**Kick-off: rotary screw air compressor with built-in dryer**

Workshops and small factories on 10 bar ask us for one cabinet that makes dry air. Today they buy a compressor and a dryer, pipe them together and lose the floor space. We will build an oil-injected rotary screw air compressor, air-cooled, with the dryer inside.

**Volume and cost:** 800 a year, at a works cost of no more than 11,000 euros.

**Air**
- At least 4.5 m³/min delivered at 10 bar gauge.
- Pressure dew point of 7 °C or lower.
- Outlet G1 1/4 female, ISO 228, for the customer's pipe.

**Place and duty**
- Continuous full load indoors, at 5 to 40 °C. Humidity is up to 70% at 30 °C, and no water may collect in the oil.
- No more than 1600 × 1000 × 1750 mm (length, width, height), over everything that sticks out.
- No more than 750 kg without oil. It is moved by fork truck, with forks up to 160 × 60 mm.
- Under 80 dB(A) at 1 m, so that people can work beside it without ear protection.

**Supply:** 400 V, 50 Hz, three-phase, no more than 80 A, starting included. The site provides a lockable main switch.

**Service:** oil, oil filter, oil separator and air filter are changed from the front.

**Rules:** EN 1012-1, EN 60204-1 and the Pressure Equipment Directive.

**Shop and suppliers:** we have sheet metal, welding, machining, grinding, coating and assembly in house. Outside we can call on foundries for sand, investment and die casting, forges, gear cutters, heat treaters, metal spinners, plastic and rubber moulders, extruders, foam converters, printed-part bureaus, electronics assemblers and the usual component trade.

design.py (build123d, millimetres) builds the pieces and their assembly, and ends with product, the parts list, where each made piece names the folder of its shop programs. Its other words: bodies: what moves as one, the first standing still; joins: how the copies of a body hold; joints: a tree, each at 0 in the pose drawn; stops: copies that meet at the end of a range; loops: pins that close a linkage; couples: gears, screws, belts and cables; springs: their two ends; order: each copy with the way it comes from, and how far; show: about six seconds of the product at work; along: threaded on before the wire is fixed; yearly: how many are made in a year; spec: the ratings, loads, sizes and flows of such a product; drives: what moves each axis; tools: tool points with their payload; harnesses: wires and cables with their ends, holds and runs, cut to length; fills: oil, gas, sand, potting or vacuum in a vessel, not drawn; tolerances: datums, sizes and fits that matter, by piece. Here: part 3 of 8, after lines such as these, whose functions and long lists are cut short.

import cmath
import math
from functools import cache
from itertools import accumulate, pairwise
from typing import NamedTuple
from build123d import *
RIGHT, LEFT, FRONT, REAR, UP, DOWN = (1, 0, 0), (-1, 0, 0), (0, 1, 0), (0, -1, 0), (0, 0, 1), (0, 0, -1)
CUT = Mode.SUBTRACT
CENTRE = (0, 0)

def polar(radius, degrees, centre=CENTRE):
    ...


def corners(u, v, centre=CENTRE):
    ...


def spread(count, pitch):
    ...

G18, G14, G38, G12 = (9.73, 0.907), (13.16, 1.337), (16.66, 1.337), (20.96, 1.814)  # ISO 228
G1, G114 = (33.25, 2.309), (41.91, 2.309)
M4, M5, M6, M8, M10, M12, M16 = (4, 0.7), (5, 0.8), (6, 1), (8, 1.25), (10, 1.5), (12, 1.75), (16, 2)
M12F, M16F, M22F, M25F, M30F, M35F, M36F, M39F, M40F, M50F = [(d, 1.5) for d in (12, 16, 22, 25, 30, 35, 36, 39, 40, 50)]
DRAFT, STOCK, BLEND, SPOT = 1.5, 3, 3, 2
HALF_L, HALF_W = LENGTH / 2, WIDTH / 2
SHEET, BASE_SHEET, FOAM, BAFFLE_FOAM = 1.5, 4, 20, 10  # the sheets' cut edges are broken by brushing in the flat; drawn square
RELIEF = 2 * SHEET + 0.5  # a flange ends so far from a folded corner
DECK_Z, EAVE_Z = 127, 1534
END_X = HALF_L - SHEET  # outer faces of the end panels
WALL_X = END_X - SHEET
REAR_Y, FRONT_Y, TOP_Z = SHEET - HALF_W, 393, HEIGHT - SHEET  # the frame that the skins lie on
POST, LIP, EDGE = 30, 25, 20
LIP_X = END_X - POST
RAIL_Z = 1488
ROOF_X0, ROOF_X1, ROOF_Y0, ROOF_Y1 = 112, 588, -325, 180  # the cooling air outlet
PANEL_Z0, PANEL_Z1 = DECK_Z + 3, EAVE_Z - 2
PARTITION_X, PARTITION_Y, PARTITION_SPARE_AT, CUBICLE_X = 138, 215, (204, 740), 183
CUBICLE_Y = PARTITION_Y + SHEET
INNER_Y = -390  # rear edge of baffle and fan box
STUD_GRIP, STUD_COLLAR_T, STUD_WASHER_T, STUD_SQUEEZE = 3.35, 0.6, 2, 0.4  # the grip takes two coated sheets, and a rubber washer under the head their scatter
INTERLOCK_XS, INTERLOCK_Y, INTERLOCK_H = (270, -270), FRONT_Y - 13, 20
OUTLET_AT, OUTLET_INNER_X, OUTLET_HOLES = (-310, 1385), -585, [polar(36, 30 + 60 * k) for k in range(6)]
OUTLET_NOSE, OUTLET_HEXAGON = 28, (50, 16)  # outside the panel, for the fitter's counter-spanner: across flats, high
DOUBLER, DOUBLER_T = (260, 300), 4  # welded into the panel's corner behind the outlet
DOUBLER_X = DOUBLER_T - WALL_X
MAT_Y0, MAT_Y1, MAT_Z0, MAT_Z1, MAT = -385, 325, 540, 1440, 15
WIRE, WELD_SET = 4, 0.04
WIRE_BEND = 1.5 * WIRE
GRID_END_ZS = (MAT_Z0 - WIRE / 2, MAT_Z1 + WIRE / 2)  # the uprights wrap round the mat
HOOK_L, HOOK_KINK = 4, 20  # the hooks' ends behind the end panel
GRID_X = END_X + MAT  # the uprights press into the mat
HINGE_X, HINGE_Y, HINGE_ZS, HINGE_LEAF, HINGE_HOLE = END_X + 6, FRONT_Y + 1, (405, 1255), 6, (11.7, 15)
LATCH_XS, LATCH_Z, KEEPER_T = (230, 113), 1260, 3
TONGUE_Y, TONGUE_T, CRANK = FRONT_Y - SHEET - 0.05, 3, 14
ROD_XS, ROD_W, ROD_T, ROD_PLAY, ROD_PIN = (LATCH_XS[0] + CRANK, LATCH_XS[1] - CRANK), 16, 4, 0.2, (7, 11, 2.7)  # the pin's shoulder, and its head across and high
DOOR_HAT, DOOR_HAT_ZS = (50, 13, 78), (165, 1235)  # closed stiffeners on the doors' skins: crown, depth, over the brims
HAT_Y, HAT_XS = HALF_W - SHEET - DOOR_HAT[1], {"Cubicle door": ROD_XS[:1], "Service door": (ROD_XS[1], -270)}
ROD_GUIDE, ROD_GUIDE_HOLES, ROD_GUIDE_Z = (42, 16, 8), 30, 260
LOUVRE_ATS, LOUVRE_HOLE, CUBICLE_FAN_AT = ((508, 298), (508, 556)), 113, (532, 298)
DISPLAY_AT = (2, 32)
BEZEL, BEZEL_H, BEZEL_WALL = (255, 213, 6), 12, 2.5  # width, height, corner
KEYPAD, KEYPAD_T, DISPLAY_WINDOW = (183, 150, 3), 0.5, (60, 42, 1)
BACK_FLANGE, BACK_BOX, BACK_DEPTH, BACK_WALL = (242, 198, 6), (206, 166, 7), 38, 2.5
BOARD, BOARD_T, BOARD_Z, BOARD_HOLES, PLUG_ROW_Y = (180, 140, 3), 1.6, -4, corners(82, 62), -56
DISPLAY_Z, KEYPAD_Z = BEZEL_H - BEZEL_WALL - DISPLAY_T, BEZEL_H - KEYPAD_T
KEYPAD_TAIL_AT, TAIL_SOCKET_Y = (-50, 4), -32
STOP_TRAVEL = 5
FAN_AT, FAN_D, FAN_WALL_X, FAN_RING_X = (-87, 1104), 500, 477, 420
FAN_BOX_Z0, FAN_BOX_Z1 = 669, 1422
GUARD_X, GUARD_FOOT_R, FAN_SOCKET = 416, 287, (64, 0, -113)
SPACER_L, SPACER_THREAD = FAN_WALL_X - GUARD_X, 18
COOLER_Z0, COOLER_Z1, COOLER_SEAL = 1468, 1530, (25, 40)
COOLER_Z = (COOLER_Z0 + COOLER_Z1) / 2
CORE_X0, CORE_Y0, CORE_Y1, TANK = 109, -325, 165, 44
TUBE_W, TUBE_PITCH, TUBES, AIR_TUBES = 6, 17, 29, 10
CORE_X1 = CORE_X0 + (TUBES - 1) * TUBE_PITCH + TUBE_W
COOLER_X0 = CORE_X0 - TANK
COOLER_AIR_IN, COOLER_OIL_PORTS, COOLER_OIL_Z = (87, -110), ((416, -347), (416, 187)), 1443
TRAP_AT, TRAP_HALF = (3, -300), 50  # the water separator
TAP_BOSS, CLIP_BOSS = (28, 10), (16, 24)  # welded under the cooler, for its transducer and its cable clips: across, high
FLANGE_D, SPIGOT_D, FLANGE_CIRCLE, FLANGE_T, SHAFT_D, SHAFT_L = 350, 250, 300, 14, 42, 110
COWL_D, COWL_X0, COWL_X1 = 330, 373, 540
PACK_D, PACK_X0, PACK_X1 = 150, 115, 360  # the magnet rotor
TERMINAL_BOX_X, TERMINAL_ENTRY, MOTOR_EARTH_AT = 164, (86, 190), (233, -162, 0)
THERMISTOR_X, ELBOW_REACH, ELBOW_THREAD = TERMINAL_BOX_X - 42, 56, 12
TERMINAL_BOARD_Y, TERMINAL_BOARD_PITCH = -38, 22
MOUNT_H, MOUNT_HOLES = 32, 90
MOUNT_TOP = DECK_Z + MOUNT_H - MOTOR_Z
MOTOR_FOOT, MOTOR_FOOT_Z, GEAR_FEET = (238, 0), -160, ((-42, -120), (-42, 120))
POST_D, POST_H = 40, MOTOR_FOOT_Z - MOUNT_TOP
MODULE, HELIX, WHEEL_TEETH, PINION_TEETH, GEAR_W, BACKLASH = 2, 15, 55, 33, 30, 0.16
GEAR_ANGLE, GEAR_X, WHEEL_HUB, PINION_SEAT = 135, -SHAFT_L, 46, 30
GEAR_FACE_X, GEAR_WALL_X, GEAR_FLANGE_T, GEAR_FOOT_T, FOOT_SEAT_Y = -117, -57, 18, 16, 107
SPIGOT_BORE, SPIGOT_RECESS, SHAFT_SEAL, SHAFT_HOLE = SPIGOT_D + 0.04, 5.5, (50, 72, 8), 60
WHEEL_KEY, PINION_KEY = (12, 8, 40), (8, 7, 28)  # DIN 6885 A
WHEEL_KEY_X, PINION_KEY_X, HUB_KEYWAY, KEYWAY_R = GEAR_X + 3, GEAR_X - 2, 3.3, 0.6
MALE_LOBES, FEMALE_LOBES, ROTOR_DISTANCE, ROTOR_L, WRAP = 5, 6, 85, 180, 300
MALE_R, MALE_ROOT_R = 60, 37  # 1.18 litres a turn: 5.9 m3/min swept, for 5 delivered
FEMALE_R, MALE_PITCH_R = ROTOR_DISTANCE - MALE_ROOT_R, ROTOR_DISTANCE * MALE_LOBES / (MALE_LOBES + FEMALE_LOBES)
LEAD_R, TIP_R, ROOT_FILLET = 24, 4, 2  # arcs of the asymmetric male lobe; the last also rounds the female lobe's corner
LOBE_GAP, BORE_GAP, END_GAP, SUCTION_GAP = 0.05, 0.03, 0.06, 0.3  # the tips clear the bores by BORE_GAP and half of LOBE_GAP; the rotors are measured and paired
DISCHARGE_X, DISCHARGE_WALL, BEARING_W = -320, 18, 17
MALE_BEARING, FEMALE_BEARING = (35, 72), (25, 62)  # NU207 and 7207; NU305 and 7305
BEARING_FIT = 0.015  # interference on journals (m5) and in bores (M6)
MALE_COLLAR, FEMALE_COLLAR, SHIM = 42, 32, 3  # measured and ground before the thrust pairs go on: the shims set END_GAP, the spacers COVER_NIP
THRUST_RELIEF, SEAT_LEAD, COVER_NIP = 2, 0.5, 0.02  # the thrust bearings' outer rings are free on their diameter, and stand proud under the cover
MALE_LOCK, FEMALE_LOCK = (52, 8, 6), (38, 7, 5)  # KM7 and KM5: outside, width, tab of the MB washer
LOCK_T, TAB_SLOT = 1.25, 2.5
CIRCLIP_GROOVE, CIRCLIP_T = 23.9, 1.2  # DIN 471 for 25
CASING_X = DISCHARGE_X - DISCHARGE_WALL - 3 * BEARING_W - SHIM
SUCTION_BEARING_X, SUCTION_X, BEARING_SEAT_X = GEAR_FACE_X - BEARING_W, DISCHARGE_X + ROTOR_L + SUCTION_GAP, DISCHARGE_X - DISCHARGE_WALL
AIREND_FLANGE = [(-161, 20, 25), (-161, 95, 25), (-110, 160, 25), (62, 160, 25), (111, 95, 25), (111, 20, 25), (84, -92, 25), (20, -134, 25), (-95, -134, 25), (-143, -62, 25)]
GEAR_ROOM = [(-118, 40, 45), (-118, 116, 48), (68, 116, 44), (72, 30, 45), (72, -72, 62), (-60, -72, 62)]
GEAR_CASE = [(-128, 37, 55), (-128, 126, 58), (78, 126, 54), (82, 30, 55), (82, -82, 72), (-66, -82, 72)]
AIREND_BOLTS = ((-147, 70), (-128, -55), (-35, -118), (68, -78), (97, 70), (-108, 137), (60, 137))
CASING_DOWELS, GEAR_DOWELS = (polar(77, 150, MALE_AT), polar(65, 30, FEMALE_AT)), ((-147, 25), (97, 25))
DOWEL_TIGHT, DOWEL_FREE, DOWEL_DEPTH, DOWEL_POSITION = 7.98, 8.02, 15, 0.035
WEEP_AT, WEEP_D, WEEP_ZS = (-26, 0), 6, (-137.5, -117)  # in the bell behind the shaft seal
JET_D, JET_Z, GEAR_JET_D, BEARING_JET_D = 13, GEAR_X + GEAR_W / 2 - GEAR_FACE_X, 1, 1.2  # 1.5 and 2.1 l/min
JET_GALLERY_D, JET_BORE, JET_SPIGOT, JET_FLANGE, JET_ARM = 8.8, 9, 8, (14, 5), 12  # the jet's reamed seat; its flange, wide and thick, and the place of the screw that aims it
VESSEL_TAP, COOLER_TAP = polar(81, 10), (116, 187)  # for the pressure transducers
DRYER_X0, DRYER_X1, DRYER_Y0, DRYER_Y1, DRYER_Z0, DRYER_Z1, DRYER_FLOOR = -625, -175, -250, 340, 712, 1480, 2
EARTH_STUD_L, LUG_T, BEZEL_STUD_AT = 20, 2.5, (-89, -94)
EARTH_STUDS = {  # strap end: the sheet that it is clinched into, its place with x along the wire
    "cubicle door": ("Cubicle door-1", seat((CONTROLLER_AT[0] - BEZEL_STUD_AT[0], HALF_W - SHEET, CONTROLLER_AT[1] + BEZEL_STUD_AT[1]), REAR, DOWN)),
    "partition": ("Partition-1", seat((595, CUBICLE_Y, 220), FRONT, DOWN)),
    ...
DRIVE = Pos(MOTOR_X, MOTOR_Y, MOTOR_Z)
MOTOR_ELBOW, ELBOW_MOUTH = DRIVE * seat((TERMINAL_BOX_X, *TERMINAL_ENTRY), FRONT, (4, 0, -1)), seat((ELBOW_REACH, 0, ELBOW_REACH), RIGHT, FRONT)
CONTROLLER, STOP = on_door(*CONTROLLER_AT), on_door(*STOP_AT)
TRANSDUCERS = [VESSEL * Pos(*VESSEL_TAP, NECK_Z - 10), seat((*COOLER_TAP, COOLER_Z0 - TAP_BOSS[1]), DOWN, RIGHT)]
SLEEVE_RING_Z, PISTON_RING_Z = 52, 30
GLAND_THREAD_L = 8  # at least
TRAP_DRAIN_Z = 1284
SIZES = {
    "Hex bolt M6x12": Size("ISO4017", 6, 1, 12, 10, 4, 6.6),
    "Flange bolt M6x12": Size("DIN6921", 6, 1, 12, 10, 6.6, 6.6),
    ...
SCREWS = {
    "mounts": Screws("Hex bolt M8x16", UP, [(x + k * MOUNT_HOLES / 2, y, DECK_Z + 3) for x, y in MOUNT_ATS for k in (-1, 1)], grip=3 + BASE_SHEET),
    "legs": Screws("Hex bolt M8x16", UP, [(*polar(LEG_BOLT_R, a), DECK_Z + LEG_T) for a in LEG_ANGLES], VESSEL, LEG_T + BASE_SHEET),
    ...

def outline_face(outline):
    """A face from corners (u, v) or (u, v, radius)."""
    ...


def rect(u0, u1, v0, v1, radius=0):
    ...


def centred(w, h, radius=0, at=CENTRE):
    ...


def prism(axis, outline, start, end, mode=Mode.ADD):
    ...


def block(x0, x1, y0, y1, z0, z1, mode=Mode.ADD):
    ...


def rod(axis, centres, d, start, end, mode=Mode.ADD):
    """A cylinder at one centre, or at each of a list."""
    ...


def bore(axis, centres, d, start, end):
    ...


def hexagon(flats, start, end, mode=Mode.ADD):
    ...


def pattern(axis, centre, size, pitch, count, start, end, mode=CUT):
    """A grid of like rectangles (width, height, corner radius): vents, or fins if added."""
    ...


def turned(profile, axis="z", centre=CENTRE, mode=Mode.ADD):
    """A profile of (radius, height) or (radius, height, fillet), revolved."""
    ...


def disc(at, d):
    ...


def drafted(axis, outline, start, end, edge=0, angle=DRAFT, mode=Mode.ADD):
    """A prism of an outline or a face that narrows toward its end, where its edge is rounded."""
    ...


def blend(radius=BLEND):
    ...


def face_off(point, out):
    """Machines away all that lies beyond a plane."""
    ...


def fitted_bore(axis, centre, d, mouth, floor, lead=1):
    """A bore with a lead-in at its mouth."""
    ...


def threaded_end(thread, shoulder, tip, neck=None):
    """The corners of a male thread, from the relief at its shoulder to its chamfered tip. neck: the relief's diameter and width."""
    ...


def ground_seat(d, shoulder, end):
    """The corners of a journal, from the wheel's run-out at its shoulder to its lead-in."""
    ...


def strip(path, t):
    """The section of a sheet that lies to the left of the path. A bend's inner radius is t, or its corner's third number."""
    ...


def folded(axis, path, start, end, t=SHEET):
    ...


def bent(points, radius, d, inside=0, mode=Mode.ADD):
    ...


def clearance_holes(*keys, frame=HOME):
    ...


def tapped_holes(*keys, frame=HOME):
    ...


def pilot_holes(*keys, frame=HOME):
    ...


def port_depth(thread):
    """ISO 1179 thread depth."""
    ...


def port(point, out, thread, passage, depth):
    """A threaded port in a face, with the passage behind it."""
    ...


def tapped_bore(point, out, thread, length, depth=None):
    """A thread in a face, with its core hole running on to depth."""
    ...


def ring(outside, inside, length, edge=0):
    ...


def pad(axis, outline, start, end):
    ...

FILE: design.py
def make_rail_plug():
    """Closed-cell foam on the cubicle's side: it stops the front rail's channel, and the slits under rail and roof. Drawn free."""
    lip, web, under, start = FRONT_Y - LIP, FRONT_Y - SHEET + 1, TOP_Z - FOAM, CUBICLE_Y + RELIEF
    outline = [(start, under), (lip - FOAM, under), (lip - FOAM, RAIL_Z - 15), (web - 1, RAIL_Z - 15), (web - 1, RAIL_Z), (lip, RAIL_Z), (lip, RAIL_Z + 1), (web, RAIL_Z + 1),
               (web, TOP_Z - 1), (lip, TOP_Z - 1), (lip, TOP_Z + 1), (start, TOP_Z + 1)]
    return pad("x", outline, CUBICLE_X - FOAM, CUBICLE_X)


def make_end_foam():
    return pad("x", rect(-305, FRONT_Y - POST, DECK_Z + 14, DRYER_Z0 - 42), -WALL_X, FOAM - WALL_X)


def make_door_foam():
    stud, middle, brim = EARTH_STUDS["service door"][1].position, HAT_XS["Service door"][1], DOOR_HAT[2] / 2 + 1
    with BuildPart() as foam:
        through = (HALF_W - SHEET - FOAM, HALF_W - SHEET)
        prism("y", rect(5 - LIP_X, CUBICLE_X - 15, PANEL_Z0 + 10, RAIL_Z - 20), *through)
        prism("y", rect(ROD_XS[1] - 55, CUBICLE_X, DECK_Z, LATCH_Z + 35), *through, CUT)  # for the lock
        prism("y", rect(middle - brim, middle + brim, DECK_Z, DOOR_HAT_ZS[1] + 1), *through, CUT)
        prism("y", rect(-LIP_X, stud.X + 70, DECK_Z, stud.Z + 30), *through, CUT)  # for the earth strap
    return foam.part


def make_roof_foam():
    return pad("z", rect(5 - LIP_X, COOLER_X0 - 10, REAR_Y + POST, FRONT_Y - POST), TOP_Z - FOAM, TOP_Z)


def make_cooler_seal():
    """Drawn free: the roof squeezes it onto the cooler's tank by 29%."""
    width, high = COOLER_SEAL
    return pad("z", rect(ROOF_X0, ROOF_X1, 0, width), TOP_Z - high, TOP_Z)


def make_intake_mat():
    """Squeezed between grid and end panel; it is drawn out sideways for washing."""
    return pad("x", rect(MAT_Y0, MAT_Y1, MAT_Z0, MAT_Z1), END_X, END_X + MAT)


def grid_upright_corners():
    bottom, top = GRID_END_ZS
    return [(END_X, 0, top), (GRID_X, 0, top), (GRID_X, 0, bottom), (END_X, 0, bottom)]


def make_grid_upright():
    with BuildPart() as wire:
        bent(grid_upright_corners(), WIRE_BEND, WIRE)
    return wire.part


def grid_hook_corners():
    (bottom, top), kink = GRID_END_ZS, WALL_X - 0.5
    tip, barb = kink - HOOK_L, HOOK_L * math.tan(math.radians(HOOK_KINK))
    return [(tip, 0, top - barb), (kink, 0, top), (GRID_X, 0, top), (GRID_X, 0, bottom), (kink, 0, bottom), (tip, 0, bottom + barb)]


def make_grid_hook_upright():
    """Its kinked ends spring into holes in the end panel."""
    with BuildPart() as wire:
        bent(grid_hook_corners(), WIRE_BEND, WIRE)
    return wire.part


def make_grid_bar():
    with BuildPart() as wire:
        rod("y", CENTRE, WIRE, MAT_Y0, MAT_Y1 + 25)
    return wire.part


def cable_gland(thread, flats, high, cable):
    stud, cap, radius = max(high // 4, GLAND_THREAD_L), round(high / 3), flats / 2 - 1
    with BuildPart() as gland:
        turned([(0, -stud), (thread[0] / 2, -stud), (thread[0] / 2, 0), (radius - 2, 0), (radius - 2, cap), (radius, cap), (radius, high, round(high / 5.5)), (0, high)])
        for z0, z1 in ((0, cap // 2), (cap, high - high // 4)):
            hexagon(flats, z0, z1)
        bore("z", CENTRE, cable, -stud, high)
    return gland.part


def thin_nut(thread, flats, high):
    with BuildPart() as nut:
        hexagon(flats, 0, high)
        bore("z", CENTRE, thread[0], 0, high)
    return nut.part


def make_outlet_doubler():
    """Leads the loads of the customer's pipe to the end panel's post and top fold."""
    y0, z1 = REAR_Y + RELIEF, TOP_Z - RELIEF
    with BuildPart() as doubler:
        prism("x", rect(y0, y0 + DOUBLER[0], z1 - DOUBLER[1], z1, 6), -WALL_X, DOUBLER_X)
        bore("x", OUTLET_AT, 56, -WALL_X, DOUBLER_X)
        clearance_holes("outlet")
    return doubler.part


def make_outlet_socket():
    """The air outlet, G1 1/4 to ISO 228; z = 0 lies on the doubler."""
    inner, (flats, high) = DOUBLER_X - OUTLET_INNER_X, OUTLET_HEXAGON
    with BuildPart() as socket:
        turned([(0, inner), (24, inner, -1), (24, -22), (27.5, -18), (27.5, -10, 1), (44, -10, -0.5), (44, 0, -0.5), (27.5, 0), (27.5, OUTLET_NOSE, -1), (0, OUTLET_NOSE)])
        with BuildPart(mode=CUT):
            rod("z", CENTRE, 2 * flats, OUTLET_NOSE - high, OUTLET_NOSE)
            hexagon(flats, OUTLET_NOSE - high, OUTLET_NOSE, CUT)
        tapped_bore((0, 0, OUTLET_NOSE), UP, G114, port_depth(G114))
        tapped_bore((0, 0, inner), DOWN, G1, port_depth(G1), OUTLET_NOSE - inner)
        bore("z", OUTLET_HOLES, M8[0], -10, 0)
    return socket.part


# ======== Door furniture


def hinge_leaf(way, knuckles):
    reach, pitch = HINGE_HOLE
    prism("x", rect(way * 5.9, way * 20, -25, 25, 2), -HINGE_LEAF, 0)
    for z0, z1 in knuckles:
        rod("z", CENTRE, 11.6, z0, z1)
        block(-5.5, 0, 0, way * 9, z0, z1)
    for z in (-pitch, pitch):
        turned([(0, 0), (5.6, 0), (2.75, -2.85), (2.75, -HINGE_LEAF), (0, -HINGE_LEAF)], "x", (way * reach, z), CUT)


def make_hinge_frame_leaf():
    with BuildPart() as leaf:
        hinge_leaf(-1, ((-25, -12.55), (12.55, 25)))
        rod("z", CENTRE, 5, -20, 20)
    return leaf.part


def make_hinge_door_leaf():
    with BuildPart() as leaf:
        hinge_leaf(1, ((-12.5, 12.5),))
        bore("z", CENTRE, 5.1, -13, 13)
    return leaf.part


def make_latch_housing():
    with BuildPart() as housing:
        turned([(6.05, -18), (11, -18), (11, 0), (14, 0), (14, 5, 2), (8, 5), (8, -6), (6.05, -6)])
    return housing.part


def make_latch_cam():
    tongue, cranks = TONGUE_Y - HALF_W, corners(CRANK, CRANK)[:2]
    with BuildPart() as cam:
        turned([(0, tongue), (9, tongue), (9, -18.05), (6, -18.05), (6, -6), (2.5, -6), (2.5, 4), (0, 4)])
        block(-1, 1, -5.5, 5.5, -6, 3)  # double bit
        prism("z", rect(-10, 38, -9.5, 9.5, 6), tongue - TONGUE_T, tongue)
        prism("z", rect(-CRANK - 6, -4, -CRANK - 6, CRANK + 6, 6), tongue - TONGUE_T, tongue)  # takes a rod on either hand
        bore("z", cranks, M5[0], tongue - TONGUE_T, tongue)
        prism("y", [(31, tongue), (38, tongue - 2), (38, tongue)], -9.5, 9.5, CUT)  # ramps that draw the door in
        for side in (-1, 1):
            prism("x", [(side * 2.5, tongue), (side * 9.5, tongue - 2), (side * 9.5, tongue)], 12, 38, CUT)
    return cam.part


def make_rod_pin():
    (shoulder, head, high), under = ROD_PIN, ROD_T + 2 * ROD_PLAY
    with BuildPart() as pin:
        turned([(0, -4), (M5[0] / 2, -4, -0.5), (M5[0] / 2, 0), (shoulder / 2, 0), (shoulder / 2, under), (head / 2, under), (head / 2, under + high, 0.8), (0, under + high)])
        block(-head, head, -0.6, 0.6, under + high - 1.3, under + high, CUT)
    return pin.part


def make_rod_guide():
    width, high, deep = ROD_GUIDE
    with BuildPart() as guide:
        prism("z", centred(width, high, 3), 0, deep)
        prism("z", centred(ROD_W + 1, high), 0, ROD_T + 2 * ROD_PLAY, CUT)
        bore("z", [(x, 0) for x in spread(2, ROD_GUIDE_HOLES)], 4, 0, deep)
    return guide.part


def make_stud_collar():
    with BuildPart() as collar:
        turned([(3.05, -1.4), (4, -1.4), (4, 0), (6.5, 0), (6.5, STUD_COLLAR_T), (3.05, STUD_COLLAR_T)])
    return collar.part


def make_panel_stud():
    under = STUD_COLLAR_T + STUD_WASHER_T - STUD_SQUEEZE
    with BuildPart() as stud:
        turned([(0, -8), (2, -8), (3, -7), (3, under), (5.5, under), (5.5, under + 3, 2), (0, under + 3)])
        rod("x", (0, -STUD_GRIP - 1.25), 2.5, -5.75, 5.75)
        block(-6, 6, -0.6, 0.6, under + 1.4, under + 3, CUT)
    return stud.part


def make_panel_pin():
    with BuildPart() as pin:
        turned([(0, 0), (3.04, 0), (3.04, SHEET), (2.95, SHEET), (2.95, 9.5), (4, 10.7), (4, 12.5, 2), (2, 16), (0, 16)])
    return pin.part


def make_pin_bush():
    with BuildPart() as bush:
        turned([(3.5, 0), (5.7, 0), (5.7, SHEET), (7.5, SHEET), (7.5, 8, 2), (2.8, 8), (2.8, 2)])
    return bush.part


def make_door_switch():
    with BuildPart() as switch:
        prism("z", centred(88, 22, 3), -4, 0)
        prism("z", centred(66, 22, 3), -13, -4)
        rod("z", CENTRE, 8, -INTERLOCK_H, -4)  # M8 socket
        bore("z", [(-39, 0), (39, 0)], 4, -4, 0)
    return switch.part


def make_louvre():
    with BuildPart() as louvre:
        prism("z", centred(250, 250, 6), 0, 16)
        prism("z", centred(216, 216), 0, 16, CUT)
        slats = [Plane.YZ.offset(-109) * outline_face([(y, 16), (y + 2, 16), (y + 9, 7), (y + 7, 7)]) for y in range(-105, 100, 10)]
        extrude(slats, amount=218, dir=RIGHT)
        block(-1.5, 1.5, -109, 109, 6, 13)
        bore("z", corners(LOUVRE_HOLE, LOUVRE_HOLE), 2.7, 0, 12.5)
    return louvre.part


def within(size, wall):
    """A rounded rectangle's outline, one wall further in."""
    width, height, corner = size
    return centred(width - 2 * wall, height - 2 * wall, corner - wall)


def make_controller_bezel():
    under = BEZEL_H - BEZEL_WALL
    bosses = [(point[:2], tip) for key, tip in (("controller", 0), ("board", BOARD_Z)) for point in SCREWS[key].points]
    with BuildPart() as bezel:
        drafted("z", centred(*BEZEL), 0, BEZEL_H, angle=1)
        chamfer(bezel.edges().group_by(Axis.Z)[-1], 1.5)
        drafted("z", within(BEZEL, BEZEL_WALL), 0, under, 1.5, 1, CUT)
        for at, tip in bosses:
            drafted("z", disc(at, 7), under, tip, angle=0.5)
        blend(0.8)
        drafted("z", within(KEYPAD, -1.2), BEZEL_H, KEYPAD_Z, 1, 45, CUT)
        prism("z", centred(*DISPLAY_WINDOW, DISPLAY_AT), under, BEZEL_H, CUT)
        prism("z", centred(14, 3, 1, KEYPAD_TAIL_AT), under, BEZEL_H, CUT)  # for the keypad's tail
        for at, tip in bosses:  # cored into the wall, against sink
            drafted("z", disc(at, 2.9), tip, under + 0.5, 0.8, 0.5, CUT)
    return bezel.part


def make_controller_keypad():
    with BuildPart() as keypad:
        prism("z", centred(*KEYPAD), 0, KEYPAD_T)
        prism("z", centred(*DISPLAY_WINDOW, DISPLAY_AT), 0, KEYPAD_T, CUT)
        rod("z", [(62, y) for y in (48, 24, 0)] + [(x, -4) for x in (-20, 2, 24)], 15, KEYPAD_T, KEYPAD_T + 0.6)
        rod("z", [(-72, y) for y in (48, 34, 20)], 5, KEYPAD_T, KEYPAD_T + 0.4)  # lamps
    return keypad.part


def make_controller_board():
    with BuildPart() as board:
        prism("z", centred(*BOARD), 0, BOARD_T)
        bore("z", BOARD_HOLES, SIZES[SCREWS["board"].piece].hole, 0, BOARD_T)
    return board.part

def make_controller_back():
    with BuildPart() as cover:
        prism("z", centred(*BACK_FLANGE), -SHEET - BACK_WALL, -SHEET)
        drafted("z", centred(*BACK_BOX), -SHEET, -BACK_DEPTH, 1.5 + BACK_WALL, 2)
        blend(1.5)
        drafted("z", within(BACK_BOX, BACK_WALL), -SHEET, BACK_WALL - BACK_DEPTH, 1.5, 2, CUT)
        prism("z", centred(150, 22, 3, (0, PLUG_ROW_Y)), -BACK_DEPTH, BACK_WALL - BACK_DEPTH, CUT)  # for the plugs
        prism("z", centred(22, 18, 3, BEZEL_STUD_AT), -SHEET - BACK_WALL - 2, -SHEET, CUT)  # for the door's earth stud
        clearance_holes("controller", frame=CONTROLLER)
    return cover.part


def make_stop_housing():
    with BuildPart() as housing:
        turned([(0, -16), (11, -16), (11, 1), (15, 1), (15, 16, 2), (7.05, 16), (7.05, -8), (0, -8)])
    return housing.part


def make_stop_button():
    under = 16 + STOP_TRAVEL
    with BuildPart() as button:
        turned([(0, 0), (7, 0), (7, under), (14, under), (20, under + 6), (20, under + 17, 5), (0, under + 19)])
    return button.part


def make_stop_contacts():
    with BuildPart() as contacts:
        rod("z", CENTRE, 30, -12, -SHEET)
        prism("z", centred(30, 42, 2), -48, -12)
        bore("z", CENTRE, M22F[0], -18, 0)
    return contacts.part


# ======== Cooling


def make_fan_box():
    x, far = FAN_WALL_X, WALL_X - 1.5
    side_end = LIP_X - SHEET - 2
    with BuildPart() as box:
        folded("y", [(far, FAN_BOX_Z1), (x, FAN_BOX_Z1), (x, FAN_BOX_Z0), (far, FAN_BOX_Z0 - (far - x))], INNER_Y + RELIEF, PARTITION_Y - RELIEF)
        plan = [(x - LIP, PARTITION_Y - SHEET), (x, PARTITION_Y - SHEET), (x, INNER_Y), (LIP_X - SHEET, INNER_Y), (LIP_X - SHEET, INNER_Y - EDGE)]
        folded("z", plan, FAN_BOX_Z0 + RELIEF, FAN_BOX_Z1 - RELIEF)
        prism("y", [(x + RELIEF, FAN_BOX_Z0 + 5), (x + RELIEF, FAN_BOX_Z0 - RELIEF), (side_end, FAN_BOX_Z0 - (side_end - x)), (side_end, FAN_BOX_Z0 + 5)], INNER_Y, INNER_Y + SHEET)
        bore("x", FAN_AT, FAN_D + 8, x, x + SHEET)
        clearance_holes("fan box rear", "fan spacers")
        pilot_holes("fan box front")
    return box.part


def make_fan_ring():
    return ring(FAN_D + 8 + 2 * SHEET, FAN_D + 8, FAN_WALL_X - FAN_RING_X)


def make_fan_spacer():
    with BuildPart() as spacer:
        turned([(0, 0), (12.5, 0, -0.5), (12.5, SPACER_L, -0.5), (0, SPACER_L)])
        for z, out in ((0, DOWN), (SPACER_L, UP)):
            tapped_bore((0, 0, z), out, M8, SPACER_THREAD)
    return spacer.part


def make_fan_guard():
    """The wire basket that carries the fan's motor; z = 0 lies on the spacers."""
    basket = [(76, -98), (226, -80), (256, -56), (268, -2)]
    hoops = [(r0 + (r1 - r0) * k / n, z0 + (z1 - z0) * k / n) for (r0, z0), (r1, z1), n in zip(basket, basket[1:], (12, 3, 5)) for k in range(1, n + 1)]
    with BuildPart() as guard:
        turned(rect(56, 80, -100, -96))
        rod("z", [polar(GUARD_FOOT_R, 45 + 90 * k) for k in range(4)], 30, -4, 0)
        arm = outline_face(strip([(r, z - 2.5) for r, z in basket[:-1]] + [(269, -4.5), (277, -4.5)], 4.5))
        spoke = outline_face(strip([(r + 0.5, z - 1) for r, z in basket], 2))
        wires = [Rot(0, 0, 45 + 90 * k) * Solid.extrude(Plane.XZ.offset(y) * arm, (0, 5, 0)) for k in range(4) for y in (-5, 10)]
        wires += [Rot(0, 0, 22.5 * k) * Solid.extrude(Plane.XZ.offset(1) * spoke, (0, 2, 0)) for k in range(16) if k % 4 != 2]
        add(wires)
        revolve([Plane.XZ * outline_face(centred(1.8, 1.8, at=at)) for at in hoops], Axis.Z)  # square wire
        bore("z", [polar(GUARD_FOOT_R, 45 + 90 * k) for k in range(4)], 9, -5, 0)
    return guard.part


def make_fan_motor():
    with BuildPart() as motor:
        turned([(0, -134), (55, -134, 8), (55, -96), (72, -96), (72, -70), (10, -70), (10, 10), (0, 10)])
        rod("x", FAN_SOCKET[1:], 12, 0, FAN_SOCKET[0])  # M12 power socket
    return motor.part


def blades(count, stations, thick):
    """Blades about z, lofted through stations of (radius, chord, pitch angle, sweep, z)."""
    sections = [Plane(origin=(r, sweep_y, z), x_dir=(0, *polar(1, angle)), z_dir=RIGHT) * Wire.make_rect(chord, thick) for r, chord, angle, sweep_y, z in stations]
    blade = Solid.make_loft(sections)
    add([Rot(0, 0, 360 * k / count) * blade for k in range(count)])


def make_fan_impeller():
    with BuildPart() as impeller:
        turned([(10.05, -69.9), (70, -69.9), (70, 45, 14), (0, 45), (0, 11), (10.05, 11)])
        blades(5, [(52, 84, 40, 0, 0), (150, 135, 28, 8, 12), (226, 150, 20, 30, 22)], 3)
    return impeller.part


def make_cubicle_fan_frame():
    with BuildPart() as frame:
        prism("z", centred(120, 120, 6), -38, 0)
        bore("z", CENTRE, 116, -35, 0)
        for inner in (22, 34, 46):
            turned(rect(inner, inner + 10, -38, -35), mode=CUT)
        for w, h in ((118, 5), (5, 118)):
            prism("z", centred(w, h), -38, -35)
        rod("z", CENTRE, 8, -35, -12)
        bore("z", corners(52.5, 52.5), 3.7, -14, 0)
    return frame.part


def make_cubicle_fan_rotor():
    with BuildPart() as rotor:
        turned([(4.05, -34.9), (24, -34.9), (24, -5, 3), (0, -5), (0, -11), (4.05, -11)])
        blades(5, [(19, 22, 50, 0, -19), (53, 38, 30, 2, -19)], 1.5)
    return rotor.part


def make_cooler():
    """Bar-and-plate aftercooler and oil cooler side by side. A duct along the core leads the air to the far tank."""
    y0, y1, wall = CORE_Y0 - TANK, CORE_Y1 + TANK, 5
    split = CORE_X0 + AIR_TUBES * TUBE_PITCH - (TUBE_PITCH - TUBE_W) / 2
    middle, low, high = ((CORE_X0 + CORE_X1) / 2, COOLER_Z), COOLER_Z0 + wall, COOLER_Z1 - wall
    with BuildPart() as cooler:
        prism("z", [(COOLER_X0, y0, 6), (CORE_X1, y0, 6), (CORE_X1, CORE_Y0), (CORE_X0, CORE_Y0), (CORE_X0, CORE_Y1), (CORE_X1, CORE_Y1), (CORE_X1, y1, 6), (COOLER_X0, y1, 6)], COOLER_Z0, COOLER_Z1)
        for x, y, z in SCREWS["cooler rear"].points:
            block(x - 20, x + 20, y - 9, y0, z + SHEET, z + 16)
        for x, _, z in SCREWS["cooler front"].points:
            block(x - 15, x + 15, y1 - 18, PARTITION_Y, z - 10, low)
        rod("z", COOLER_OIL_PORTS, 34, COOLER_OIL_Z, COOLER_Z0)
        for ats, (d, boss) in ((COOLER_TAP, TAP_BOSS), ([p[:2] for p in SCREWS["cable clips"].points], CLIP_BOSS)):
            rod("z", ats, d, COOLER_Z0 - boss, COOLER_Z0)
        for near, far in ((y0 + wall, CORE_Y0 - wall), (CORE_Y1 + wall, y1 - wall)):  # rooms of the tanks
            block(COOLER_X0 + 20, split - 3, near, far, low, high, CUT)
            block(split + 3, CORE_X1 - 1.5, near, far, low, high, CUT)
        block(COOLER_X0 + 20, CORE_X0 - 2, y0 + wall, TRAP_AT[1] + 20, low, high, CUT)
        block(COOLER_X0 + wall, CORE_X0 - wall, COOLER_AIR_IN[1] - 20, y1 - wall, COOLER_Z0 + 20, high, CUT)
        port((*COOLER_AIR_IN, COOLER_Z0), DOWN, G1, 28, 25)
        port(TRANSDUCERS[1].position, DOWN, G14, 8, 20)
        port((COOLER_X0, TRAP_AT[1], COOLER_Z), LEFT, G1, 28, 25)
        for at in COOLER_OIL_PORTS:
            port((*at, COOLER_OIL_Z), DOWN, G12, 16, 35)
        tapped_holes("cooler rear", "cooler front", "cable clips")
        pattern("y", middle, (TUBE_W, COOLER_Z1 - COOLER_Z0), (TUBE_PITCH, 1), (TUBES, 1), CORE_Y0, CORE_Y1, Mode.ADD)
        pattern("y", middle, (TUBE_W - 3, high - low), (TUBE_PITCH, 1), (TUBES, 1), CORE_Y0 - wall, CORE_Y1 + wall)
    return cooler.part


def make_cooler_fin():
    gap, waves = TUBE_PITCH - TUBE_W, 60
    step = (CORE_Y1 - CORE_Y0) / waves
    edge = [((gap - 0.4) * (k % 2), k * step) for k in range(waves + 1)]
    return pad("z", edge + [(x + 0.4, y) for x, y in edge[::-1]], 0, COOLER_Z1 - COOLER_Z0)


def make_water_separator():
    """Cyclone head and bowl with a float drain; the origin lies where its two ports cross."""
    foot = TRAP_DRAIN_Z - COOLER_Z
    with BuildPart() as trap:
        turned([(0, foot), (19, foot), (19, foot + 9), (52, foot + 9, 12), (52, -62), (55, -60), (55, -32), (44, -28), (44, 28, 8), (0, 28)])
        rod("x", CENTRE, 48, 0, TRAP_HALF)
        rod("y", CENTRE, 48, 0, TRAP_HALF)
        turned([(0, foot + 16), (47, foot + 16, 8), (47, -38), (29, -34), (29, 20), (0, 20)], mode=CUT)
        port((TRAP_HALF, 0, 0), RIGHT, G1, 26, 28)
        port((0, TRAP_HALF, 0), FRONT, G1, 26, 28)
        port((0, 0, foot), DOWN, G14, 8, 20)
    return trap.part


def make_double_nipple():
    between = COOLER_X0 - TRAP_AT[0] - TRAP_HALF
    with BuildPart() as nipple:
        rod("z", CENTRE, G1[0], -16, between + 16)
        hexagon(41, 0, between)
        bore("z", CENTRE, 25, -16, between + 16)
    return nipple.part


# ======== Motor and gears


def make_motor():
    """Finned frame with end shields and terminal box; the flange is IEC B5, 350 with a 250 spigot."""
    fins_x0, fins_x1, box_x, reach = 102, COWL_X0, TERMINAL_BOX_X, 160
    entry_y, entry = TERMINAL_ENTRY[0], (box_x, TERMINAL_ENTRY[1])
    with BuildPart() as motor:
        pattern("x", CENTRE, (2 * reach, 4), (1, 13), (1, 13), fins_x0, fins_x1, Mode.ADD)
        pattern("x", CENTRE, (4, 2 * reach), (15, 1), (11, 1), fins_x0, fins_x1, Mode.ADD)
        rod("x", CENTRE, COWL_D + 4, fins_x0, fins_x1, Mode.INTERSECT)
        block(fins_x0, box_x + 74, -90, 90, 120, reach, CUT)  # the top fins end short of the terminal box
        turned([(0, 0), (110, 0), (110, -5), (SPIGOT_D / 2, -5), (SPIGOT_D / 2, 0), (FLANGE_D / 2, 0), (FLANGE_D / 2, FLANGE_T, 3), (112, FLANGE_T, 8), (124, 88, 6),
                (138, 90, 3), (138, fins_x0), (130, fins_x0), (130, fins_x1 + 40, 15), (0, fins_x1 + 50)], "x")
        rib = Solid.extrude(Plane.XY.offset(-4) * outline_face([(FLANGE_T - 1, 100), (FLANGE_T - 1, 168), (92, 136), (92, 100)]), (0, 0, 8))
        add([Rot(angle + 90 * k, 0, 0) * rib for k in range(4) for angle in (31, 59)])
        shield_screws = [polar(146, 45 + 90 * k) for k in range(4)]
        rod("x", shield_screws, 24, 91, 112)  # lugs and screws of the end shield
        rod("x", shield_screws, 13, 84, 91)
        bore("x", shield_screws, 6, 84, 88)
        turned(rect(136.5, 139, 97, 98), "x", mode=CUT)  # its seam
        for x0, x1 in ((110, 226), (272, fins_x1)):  # pads for bolt-on feet
            pattern("x", CENTRE, (56, 30, 3), (212, 202), (2, 2), x0, x1, Mode.ADD)
        for side in (-1, 1):
            rod("y", [(249, -112), (249, 112)], 50, side * 84, side * 112)  # lifting eyes
            bore("y", [(249, -116), (249, 116)], 24, side * 84, side * 112)
            rod("y", MOTOR_EARTH_AT[::2], 28, side * 120, side * -MOTOR_EARTH_AT[1])
            rod("y", [(x, 0) for x in (256, 274, 290, 354)], 10, side * 120, side * reach)
            for x in (150, 296, 340):
                pattern("y", (x, 0), (10, 16), (1, 222), (1, 2), side * 112, side * 135)
        prism("z", centred(122, 150, 10, (box_x, 0)), 110, reach + 2)
        loft([Plane.XY.offset(z) * outline_face(centred(w, h, 10, (box_x, 0))) for z, w, h in ((reach + 2, 136, 164), (228, 126, 154), (236, 112, 140))], ruled=True)
        prism("z", centred(140, 168, 12, (box_x, 0)), reach + 1, reach + 6)  # the lid's rim
        turned([(0, 233), (42, 233), (46, 236), (0, 236)], centre=(box_x, 0), mode=CUT)
        for x in (150, 214, 286, 320, 354):  # pockets for the nuts of bolt-on feet
            pattern("x", CENTRE, (16, 11, 2), (260, 190), (2, 2), x - 7, x + 7)
        rod("z", MOTOR_FOOT, 44, MOTOR_FOOT_Z, -120)
        bore("z", MOTOR_FOOT, M12[0], MOTOR_FOOT_Z, MOTOR_FOOT_Z + 22)
        rod("y", entry, 54, 60, entry_y)
        rod("y", (THERMISTOR_X, entry[1]), 22, 60, entry_y)
        bore("y", entry, M40F[0], 60, entry_y)
        bore("y", (THERMISTOR_X, entry[1]), M12F[0], 60, entry_y)
        prism("z", centred(110, 138, 6, (box_x, 0)), 142, 228, CUT)
        block(box_x - 48, box_x + 48, TERMINAL_BOARD_Y - 24, TERMINAL_BOARD_Y, 142, entry[1] + 8)  # terminal board
        rod("z", [(box_x + x, TERMINAL_BOARD_Y - 12) for x in spread(4, TERMINAL_BOARD_PITCH)], 8, entry[1], entry[1] + 22)
        bore("x", CENTRE, 50.1, 0, fins_x1 + 51)
        bore("x", CENTRE, PACK_D + 1.6, PACK_X0 - 5, PACK_X1 + 5)
        clearance_holes("motor", frame=DRIVE)
        tapped_holes("motor earth", frame=DRIVE)
    return motor.part


def make_motor_cowl():
    radius = COWL_D / 2
    with BuildPart() as cowl:
        turned(strip([(radius, COWL_X0), (radius, COWL_X1 - 36, 14), (122, COWL_X1, 14), (0, COWL_X1)], 2.5), "x")
        seam = Solid.make_box(COWL_X1 - COWL_X0, 2, 2, Plane(origin=(COWL_X0, radius - 1, -1)))
        add([Rot(angle + 90 * k, 0, 0) * seam for k in range(4) for angle in (27, 63)], mode=CUT)
        head = Solid.make_cylinder(4.5, 4, Plane(origin=(COWL_X0 + 12, radius - 1, 0), z_dir=FRONT))  # of its four screws
        add([Rot(angle, 0, 0) * head for angle in (35, 145, 215, 325)])
        holes = [p.position for p in GridLocations(20, 20, 10, 10).local_locations if 20 < p.position.length < 104]
        extrude([Plane.YZ.offset(COWL_X1 - 3) * outline_face(centred(15, 15, at=(p.X, p.Y))) for p in holes], amount=3, dir=RIGHT, mode=CUT)
    return cowl.part


def make_gland_elbow():
    """Turns the stiff screened cable along the motor; only its bared cores bend in it."""
    mouth, path = Plane(ELBOW_MOUTH), [(0, 0, -ELBOW_THREAD), (0, 0, ELBOW_REACH), ELBOW_MOUTH.position]
    with BuildPart() as elbow:
        bent([(0, 0, 1), *path[1:]], 45, 39)
        rod("z", CENTRE, M40F[0], -ELBOW_THREAD, 0)
        hexagon(46, 0, 6)
        rod(mouth, CENTRE, 46, -ELBOW_THREAD - 3, 0)
        bent(path, 45, 33, mode=CUT)
        bore(mouth, CENTRE, M40F[0], -ELBOW_THREAD, 0)
    return elbow.part


def key_floor(key, shaft):
    """Of a keyseat, from the axis."""
    return shaft / 2 + 3 - key[1]


def keyseat(key, shaft, start):
    width, _, length = key
    prism("x", rect(-width / 2, width / 2, start, start + length, width / 2), key_floor(key, shaft), shaft, CUT)


def make_motor_shaft():
    """Shaft end 42 x 110 with a 12 x 8 key, the magnet rotor and the motor's own fan."""
    fan_z = COWL_X0 + 58
    with BuildPart() as shaft:
        turned([(0, -SHAFT_L + 0.5), (SHAFT_D / 2, -SHAFT_L + 0.5), (SHAFT_D / 2, 0), (25, 0), (25, fan_z), (115, fan_z), (115, fan_z + 4), (32, fan_z + 4), (32, fan_z + 60), (0, fan_z + 60)])
        rod("z", CENTRE, PACK_D, PACK_X0, PACK_X1)
        vane = Solid.make_box(95, 3, 52, Plane(origin=(30, -1.5, fan_z + 3)))
        add([Rot(0, 0, 360 * k / 7) * vane for k in range(7)])
        keyseat(WHEEL_KEY, SHAFT_D, WHEEL_KEY_X)
        bore("z", CENTRE, M16[0], -SHAFT_L, 40 - SHAFT_L)
    return shaft.part


def parallel_key(width, high, length):
    with BuildPart() as key:  # DIN 6885 A
        prism("x", rect(-width / 2, width / 2, 0, length, width / 2), 0, high)
        chamfer(key.edges().group_by(Axis.X)[-1], 0.4)
    return key.part


def pitch_radius(teeth):
    return MODULE * teeth / 2 / math.cos(math.radians(HELIX))


def helical_teeth(teeth, hand, phase):
    """A toothed disc from z = 0, with a tooth's middle at the angle phase there."""
    helix, pitch_r = math.radians(HELIX), pitch_radius(teeth)
    pressure = math.atan(math.tan(math.radians(20)) / math.cos(helix))
    base_r, root_r, tip_r = pitch_r * math.cos(pressure), pitch_r - 1.25 * MODULE, pitch_r + MODULE

    def half_angle(r):
        roll = math.acos(min(base_r / r, 1))
        return math.degrees(math.pi / 2 / teeth - BACKLASH / 4 / pitch_r + math.tan(pressure) - pressure - math.tan(roll) + roll)

    radii = [root_r + (tip_r - root_r) * k / 5 for k in range(6)]
    flanks = [[Vector(polar(r, phase + 360 * k / teeth + side * half_angle(r))) for r in radii[::-side]] for k in range(teeth) for side in (-1, 1)]
    edges = [e for flank, following in zip(flanks, flanks[1:] + flanks[:1]) for e in (Edge.make_spline(flank), Edge.make_line(flank[-1], following[0]))]
    twist = hand * math.degrees(GEAR_W * math.tan(helix) / pitch_r)
    add(Solid.extrude_linear_with_rotation(Face(Wire(edges)), (0, 0, 0), (0, 0, GEAR_W), twist))


def hub_keyway(d, key):
    return rect(0, d / 2 + HUB_KEYWAY, -key[0] / 2, key[0] / 2, KEYWAY_R)


def keyed_bore(d, key, start, end):
    turned([(0, start), (d / 2 + 1, start), (d / 2, start + 1), (d / 2, end - 1), (d / 2 + 1, end), (0, end)], mode=CUT)
    prism("z", hub_keyway(d, key), start, end, CUT)


def make_gear_wheel():
    with BuildPart() as wheel:
        helical_teeth(WHEEL_TEETH, -1, 0)
        turned([(0, GEAR_W), (37, GEAR_W), (35, GEAR_W + 2), (35, WHEEL_HUB, -1), (0, WHEEL_HUB)])
        keyed_bore(SHAFT_D, WHEEL_KEY, 0, WHEEL_HUB)
    return wheel.part


def make_pinion():
    hub = GEAR_FACE_X - GEAR_X
    with BuildPart() as pinion:
        helical_teeth(PINION_TEETH, 1, GEAR_ANGLE + 180 + 180 / PINION_TEETH)
        turned([(0, hub), (21.5, hub, -0.5), (21.5, -2), (23.5, 0), (0, 0)])
        keyed_bore(PINION_SEAT, PINION_KEY, hub, GEAR_W)
    return pinion.part


def make_wheel_washer():
    return ring(55, 17, 5, 0.5)


def make_pinion_washer():
    return ring(40, 11, 5, 0.5)


def make_seal_sleeve():
    """Hardened track for the shaft seal; it also spaces the wheel from the shaft's shoulder."""
    length, inner, track = SHAFT_L - WHEEL_HUB, SHAFT_D / 2, SHAFT_SEAL[0] / 2
    with BuildPart() as sleeve:
        turned([(inner, 0, -0.5), (track - 1, 0), (track, 3), (track, length - 3), (track - 1, length), (inner, length, -0.5)])
        turned(centred(3.2, 2.65, at=(inner, SLEEVE_RING_Z)), mode=CUT)
    return sleeve.part


def jet_flange(spare=0):
    half = JET_FLANGE[0] / 2 + spare
    return rect(-half, JET_ARM + half, -half, half, half)


def gear_jet_blank():
    spigot, rim, high = JET_BORE / 2 - 0.02, JET_ARM + JET_FLANGE[0] / 2 + 0.5, JET_FLANGE[1]
    with BuildPart() as blank:
        turned([(2, -JET_SPIGOT), (spigot, -JET_SPIGOT, -0.5), (spigot, 0), (rim, 0), (rim, high), (JET_D / 2, high), (JET_D / 2, JET_Z + 6, -0.5), (0, JET_Z + 6), (0, JET_Z + 2), (2, JET_Z + 2)])
    return blank.part


def make_gear_jet():
    """Ends the oil gallery. The screw through its flange aims the cross hole at the mesh, within 2 degrees."""
    with BuildPart() as jet:
        add(gear_jet_blank())
        prism("z", jet_flange(), -JET_SPIGOT, JET_Z + 6, Mode.INTERSECT)
        bore("z", (JET_ARM, 0), SIZES[SCREWS["gear jet"].piece].hole, 0, JET_FLANGE[1])
        bore("y", (0, JET_Z), GEAR_JET_D, 0, JET_D)
    return jet.part


def make_shaft_seal():
    with BuildPart() as seal:
        turned([(36, 0), (36, 8), (25, 8), (25, 2), (27, 2), (28, 6), (34, 6), (34, 0)])
    return seal.part


def gear_housing_casting():
    """Parted at the motor's flange; two cheek cores form its waist."""
    wall_back, flange_back, sole, top = GEAR_WALL_X + 14, GEAR_FACE_X + GEAR_FLANGE_T, MOUNT_TOP - 4, MOUNT_TOP + GEAR_FOOT_T + 4
    with BuildPart() as casting:
        turned([(0, STOCK), (FLANGE_D / 2, STOCK), (FLANGE_D / 2 - 0.5, -FLANGE_T, 3), (138, -FLANGE_T, 6), (135, GEAR_WALL_X, 12), (0, GEAR_WALL_X)], "x")
        drafted("x", GEAR_CASE, flange_back - 1, wall_back, 4, -DRAFT)
        drafted("x", AIREND_FLANGE, flange_back, GEAR_FACE_X - STOCK)
        blend(5)
        leg = [(58, -90, 8), (58, sole, 8), (146, sole, 4), (146, top, 4), (80, top, 12), (80, -90, 8)]
        for side in (-1, 1):
            drafted("x", [(side * y, z, r) for y, z, r in leg], STOCK, GEAR_FEET[0][0] - 20, 1.5)
        blend()
        for _, y, z in SCREWS["motor"].points:
            turned([(0, 1 - FLANGE_T), (21.5, 1 - FLANGE_T), (21.5, -FLANGE_T), (18, -FLANGE_T, BLEND), (17, -26, 3), (0, -26)], "x", (y, z))
        for rib in (rect(-32, -18, 120, 157, 4), rect(-151, -90, -6, 6, 3), rect(-6, 6, -122, -78, 3)):
            prism("x", rib, flange_back - 1, 1 - FLANGE_T)
        blend(2.5)
        prism("y", [(-50, 150), (-40, 182, 6), (-27, 182, 6), (-23, 150)], -32, -18)  # lug on the top rib
        turned([(0, STOCK), (122, STOCK), (120, wall_back, 8), (27, wall_back), (26.5, GEAR_WALL_X - 1), (0, GEAR_WALL_X - 1)], "x", mode=CUT)
        drafted("x", GEAR_ROOM, GEAR_FACE_X - STOCK, GEAR_WALL_X, 5, mode=CUT)
    return casting.part


def make_gear_housing():
    with BuildPart() as housing:
        add(gear_housing_casting())
        face_off((0, 0, 0), RIGHT)
        face_off((GEAR_FACE_X, 0, 0), LEFT)
        face_off((0, 0, MOUNT_TOP), DOWN)
        for side in (-1, 1):
            prism("x", rect(side * FOOT_SEAT_Y, side * FLANGE_D / 2, MOUNT_TOP + GEAR_FOOT_T, MOUNT_TOP + GEAR_FOOT_T + 10), GEAR_FACE_X, 0, CUT)
        fitted_bore("x", CENTRE, SPIGOT_BORE, 0, -SPIGOT_RECESS)
        fitted_bore("x", CENTRE, SHAFT_SEAL[1], GEAR_WALL_X, GEAR_WALL_X + SHAFT_SEAL[2])
        bore("x", CENTRE, SHAFT_HOLE, GEAR_WALL_X, 0)
        bore("z", WEEP_AT, WEEP_D, *WEEP_ZS)  # a leak past the seal drips out here
        bore("x", GEAR_DOWELS, DOWEL_TIGHT, GEAR_FACE_X, GEAR_FACE_X + GEAR_FLANGE_T)
        bore("x", AIREND_BOLTS, M10[0], GEAR_FACE_X, GEAR_FACE_X + GEAR_FLANGE_T + 5)
        bore("x", [p[1:] for p in SCREWS["motor"].points], M16[0], -30, 0)
        clearance_holes("gear feet", frame=DRIVE)
    return housing.part


def make_motor_post():
    with BuildPart() as post:
        turned([(0, -14), *threaded_end(M10, 0, -14)[::-1], (POST_D / 2, 0, -1), (POST_D / 2, POST_H, -1), *threaded_end(M12, POST_H, POST_H + 18), (0, POST_H + 18)])
        bore("x", (0, POST_H / 2), 8, -POST_D / 2, POST_D / 2)  # for a tommy bar
    return post.part


def make_rubber_mount():
    with BuildPart() as mount:
        prism("z", [(-70, 0, 13), (0, -42, 34), (70, 0, 13), (0, 42, 34)], 0, 3)
        turned([(0, 3), (32, 3), (31, 18, 6), (22, MOUNT_H, 3), (0, MOUNT_H)])
        bore("z", CENTRE, M10[0], 12, MOUNT_H)
        bore("z", [(-MOUNT_HOLES / 2, 0), (MOUNT_HOLES / 2, 0)], 9, 0, 3)
    return mount.part


# ======== Airend


def meshing_turn(point, normal, pitch_r=MALE_PITCH_R):
    """How far a rotor turns until a point of its lobe meets the other rotor: its normal then passes through the pitch point."""
    along = (point / normal).real
    return -cmath.phase(point + normal * (math.sqrt(along ** 2 - abs(point) ** 2 + pitch_r ** 2) - along))


def lobe_arc(centre, radius, start, end, steps=16):
    """A list of (point, outward normal) in complex numbers."""
    normals = [cmath.rect(1, start + (end - start) * k / steps) for k in range(steps + 1)]
    return [(centre + radius * n, n) for n in normals]


def male_lobe():
    """One lobe, from root to root. Its tip generates the female's trailing flank, and the female's corner its own,
    so that the line of contact runs out to the cusp of the bores and leaves next to no blow-hole."""
    phase, lead, tip = cmath.phase, complex(MALE_R - LEAD_R), complex(MALE_R - TIP_R)
    near, far = 0, -math.asin(MALE_PITCH_R / abs(tip))
    while near - far > 1e-12:  # the tip's arc ends where it touches the corner
        end = (near + far) / 2
        last = cmath.rect(1, end)
        corner = meshing_point(tip + (TIP_R + ROOT_FILLET) * last, last)
        near, far = (end, far) if abs(corner) < FEMALE_R - ROOT_FILLET else (near, end)

    def generated(start, stop):
        """What a part of the corner's arc cuts from the male rotor; its angles count from the female's tip."""
        for point, normal in lobe_arc(-corner, ROOT_FILLET, phase(-corner) + start, phase(-corner) + stop):
            turn = meshing_turn(point, normal, ROTOR_DISTANCE - MALE_PITCH_R)
            female, male = cmath.rect(1, turn), cmath.rect(1, turn * FEMALE_LOBES / MALE_LOBES)
            yield (ROTOR_DISTANCE - point * female) * male, normal * female * male

    wrap = phase((meshing_point(tip + TIP_R * last, last) - corner) / corner)
    root, flank = list(generated(0, 0.75 * wrap)), list(generated(0.75 * wrap, wrap))
    a, b, d = MALE_ROOT_R + ROOT_FILLET, LEAD_R + ROOT_FILLET, abs(lead)
    ahead = cmath.rect(a, math.acos((a * a + d * d - b * b) / (2 * a * d)))
    return [root, flank, lobe_arc(tip, TIP_R, end, 0.85 * end), lobe_arc(tip, TIP_R, 0.85 * end, 0), lobe_arc(lead, LEAD_R, 0, phase(ahead - lead)),
            lobe_arc(ahead, -ROOT_FILLET, phase(ahead - lead), phase(ahead)), lobe_arc(0, MALE_ROOT_R, phase(ahead), phase(root[0][0]) + math.tau / MALE_LOBES)]


def meshing_point(point, normal):
    """The point of the female rotor that a point of the male lobe meets."""
    turn = meshing_turn(point, normal)
    return (point * cmath.rect(1, turn) - ROTOR_DISTANCE) * cmath.rect(1, turn * MALE_LOBES / FEMALE_LOBES)


def lobed_body(lobe, count, hand):
    """The twisted body of a rotor, from the discharge end at z = 0."""
    curves = [[p * cmath.rect(1, hand * math.tau * k / count) for p in curve] for k in range(count) for curve in lobe]
    section = Face(Wire([Edge.make_spline([Vector(p.real, p.imag) for p in curve]) for curve in curves]))
    add(Solid.extrude_linear_with_rotation(section, (0, 0, 0), (0, 0, ROTOR_L), hand * WRAP * MALE_LOBES / count))


def along_rotor(x):
    return x - DISCHARGE_X - END_GAP


def tab_slot(lock):
    """The slot for a lock washer's tab."""
    width = lock[2]
    return rect(-width / 2, width / 2, along_rotor(CASING_X - 20), along_rotor(CASING_X + width / 2), width / 2)


def discharge_end(collar, bearing, thread, lock):
    """A rotor's sealing collar, its journal, and the locknut's thread."""
    shoulder, last, tip = along_rotor(BEARING_SEAT_X), along_rotor(CASING_X + 1.5), along_rotor(CASING_X - lock[1] - 3)
    turned([(0, 0), (collar / 2, 0), (collar / 2, shoulder, -0.5), *ground_seat(bearing[0] + BEARING_FIT, shoulder, last), *threaded_end(thread, last, tip), (0, tip)])
    prism("x", tab_slot(lock), thread[0] / 2 - TAB_SLOT, thread[0], CUT)


def make_male_rotor():
    bearing, step, tip = along_rotor(SUCTION_BEARING_X), along_rotor(GEAR_FACE_X - 0.5), along_rotor(GEAR_X + GEAR_W - 0.5)
    with BuildPart() as rotor:
        lobed_body([[p - n * LOBE_GAP / 2 for p, n in arc] for arc in male_lobe()], MALE_LOBES, 1)
        discharge_end(MALE_COLLAR, MALE_BEARING, M35F, MALE_LOCK)
        turned([(0, ROTOR_L), (MALE_COLLAR / 2, ROTOR_L), (MALE_COLLAR / 2, bearing), *ground_seat(MALE_BEARING[0] + BEARING_FIT, bearing, step), *ground_seat(PINION_SEAT, step, tip), (0, tip)])
        keyseat(PINION_KEY, PINION_SEAT, along_rotor(PINION_KEY_X))
        tapped_bore((0, 0, tip), UP, M10, 18)
    return rotor.part


def make_female_rotor():
    bearing, groove, tip = along_rotor(SUCTION_BEARING_X), along_rotor(GEAR_FACE_X), along_rotor(GEAR_FACE_X + 4.5)
    with BuildPart() as rotor:
        lobed_body([[meshing_point(p + n * LOBE_GAP / 2, n) for p, n in arc] for arc in male_lobe()], FEMALE_LOBES, -1)
        discharge_end(FEMALE_COLLAR, FEMALE_BEARING, M25F, FEMALE_LOCK)
        turned([(0, ROTOR_L), (FEMALE_COLLAR / 2, ROTOR_L), (FEMALE_COLLAR / 2, bearing), *ground_seat(FEMALE_BEARING[0] + BEARING_FIT, bearing, tip), (0, tip)])
        turned(rect(CIRCLIP_GROOVE / 2, FEMALE_COLLAR / 2, groove, groove + CIRCLIP_T + 0.1), mode=CUT)
    return rotor.part


def make_male_shim():
    return ring(MALE_COLLAR + 2, MALE_BEARING[0] + 0.2, SHIM)


def make_female_shim():
    return ring(FEMALE_COLLAR + 2, FEMALE_BEARING[0] + 0.2, SHIM)


def outer_spacer(bearing):
    """Passes the end cover's grip from a thrust pair's outer rings to the roller bearing's."""
    return ring(bearing[1] - 0.2, bearing[1] - 9, SHIM + COVER_NIP)
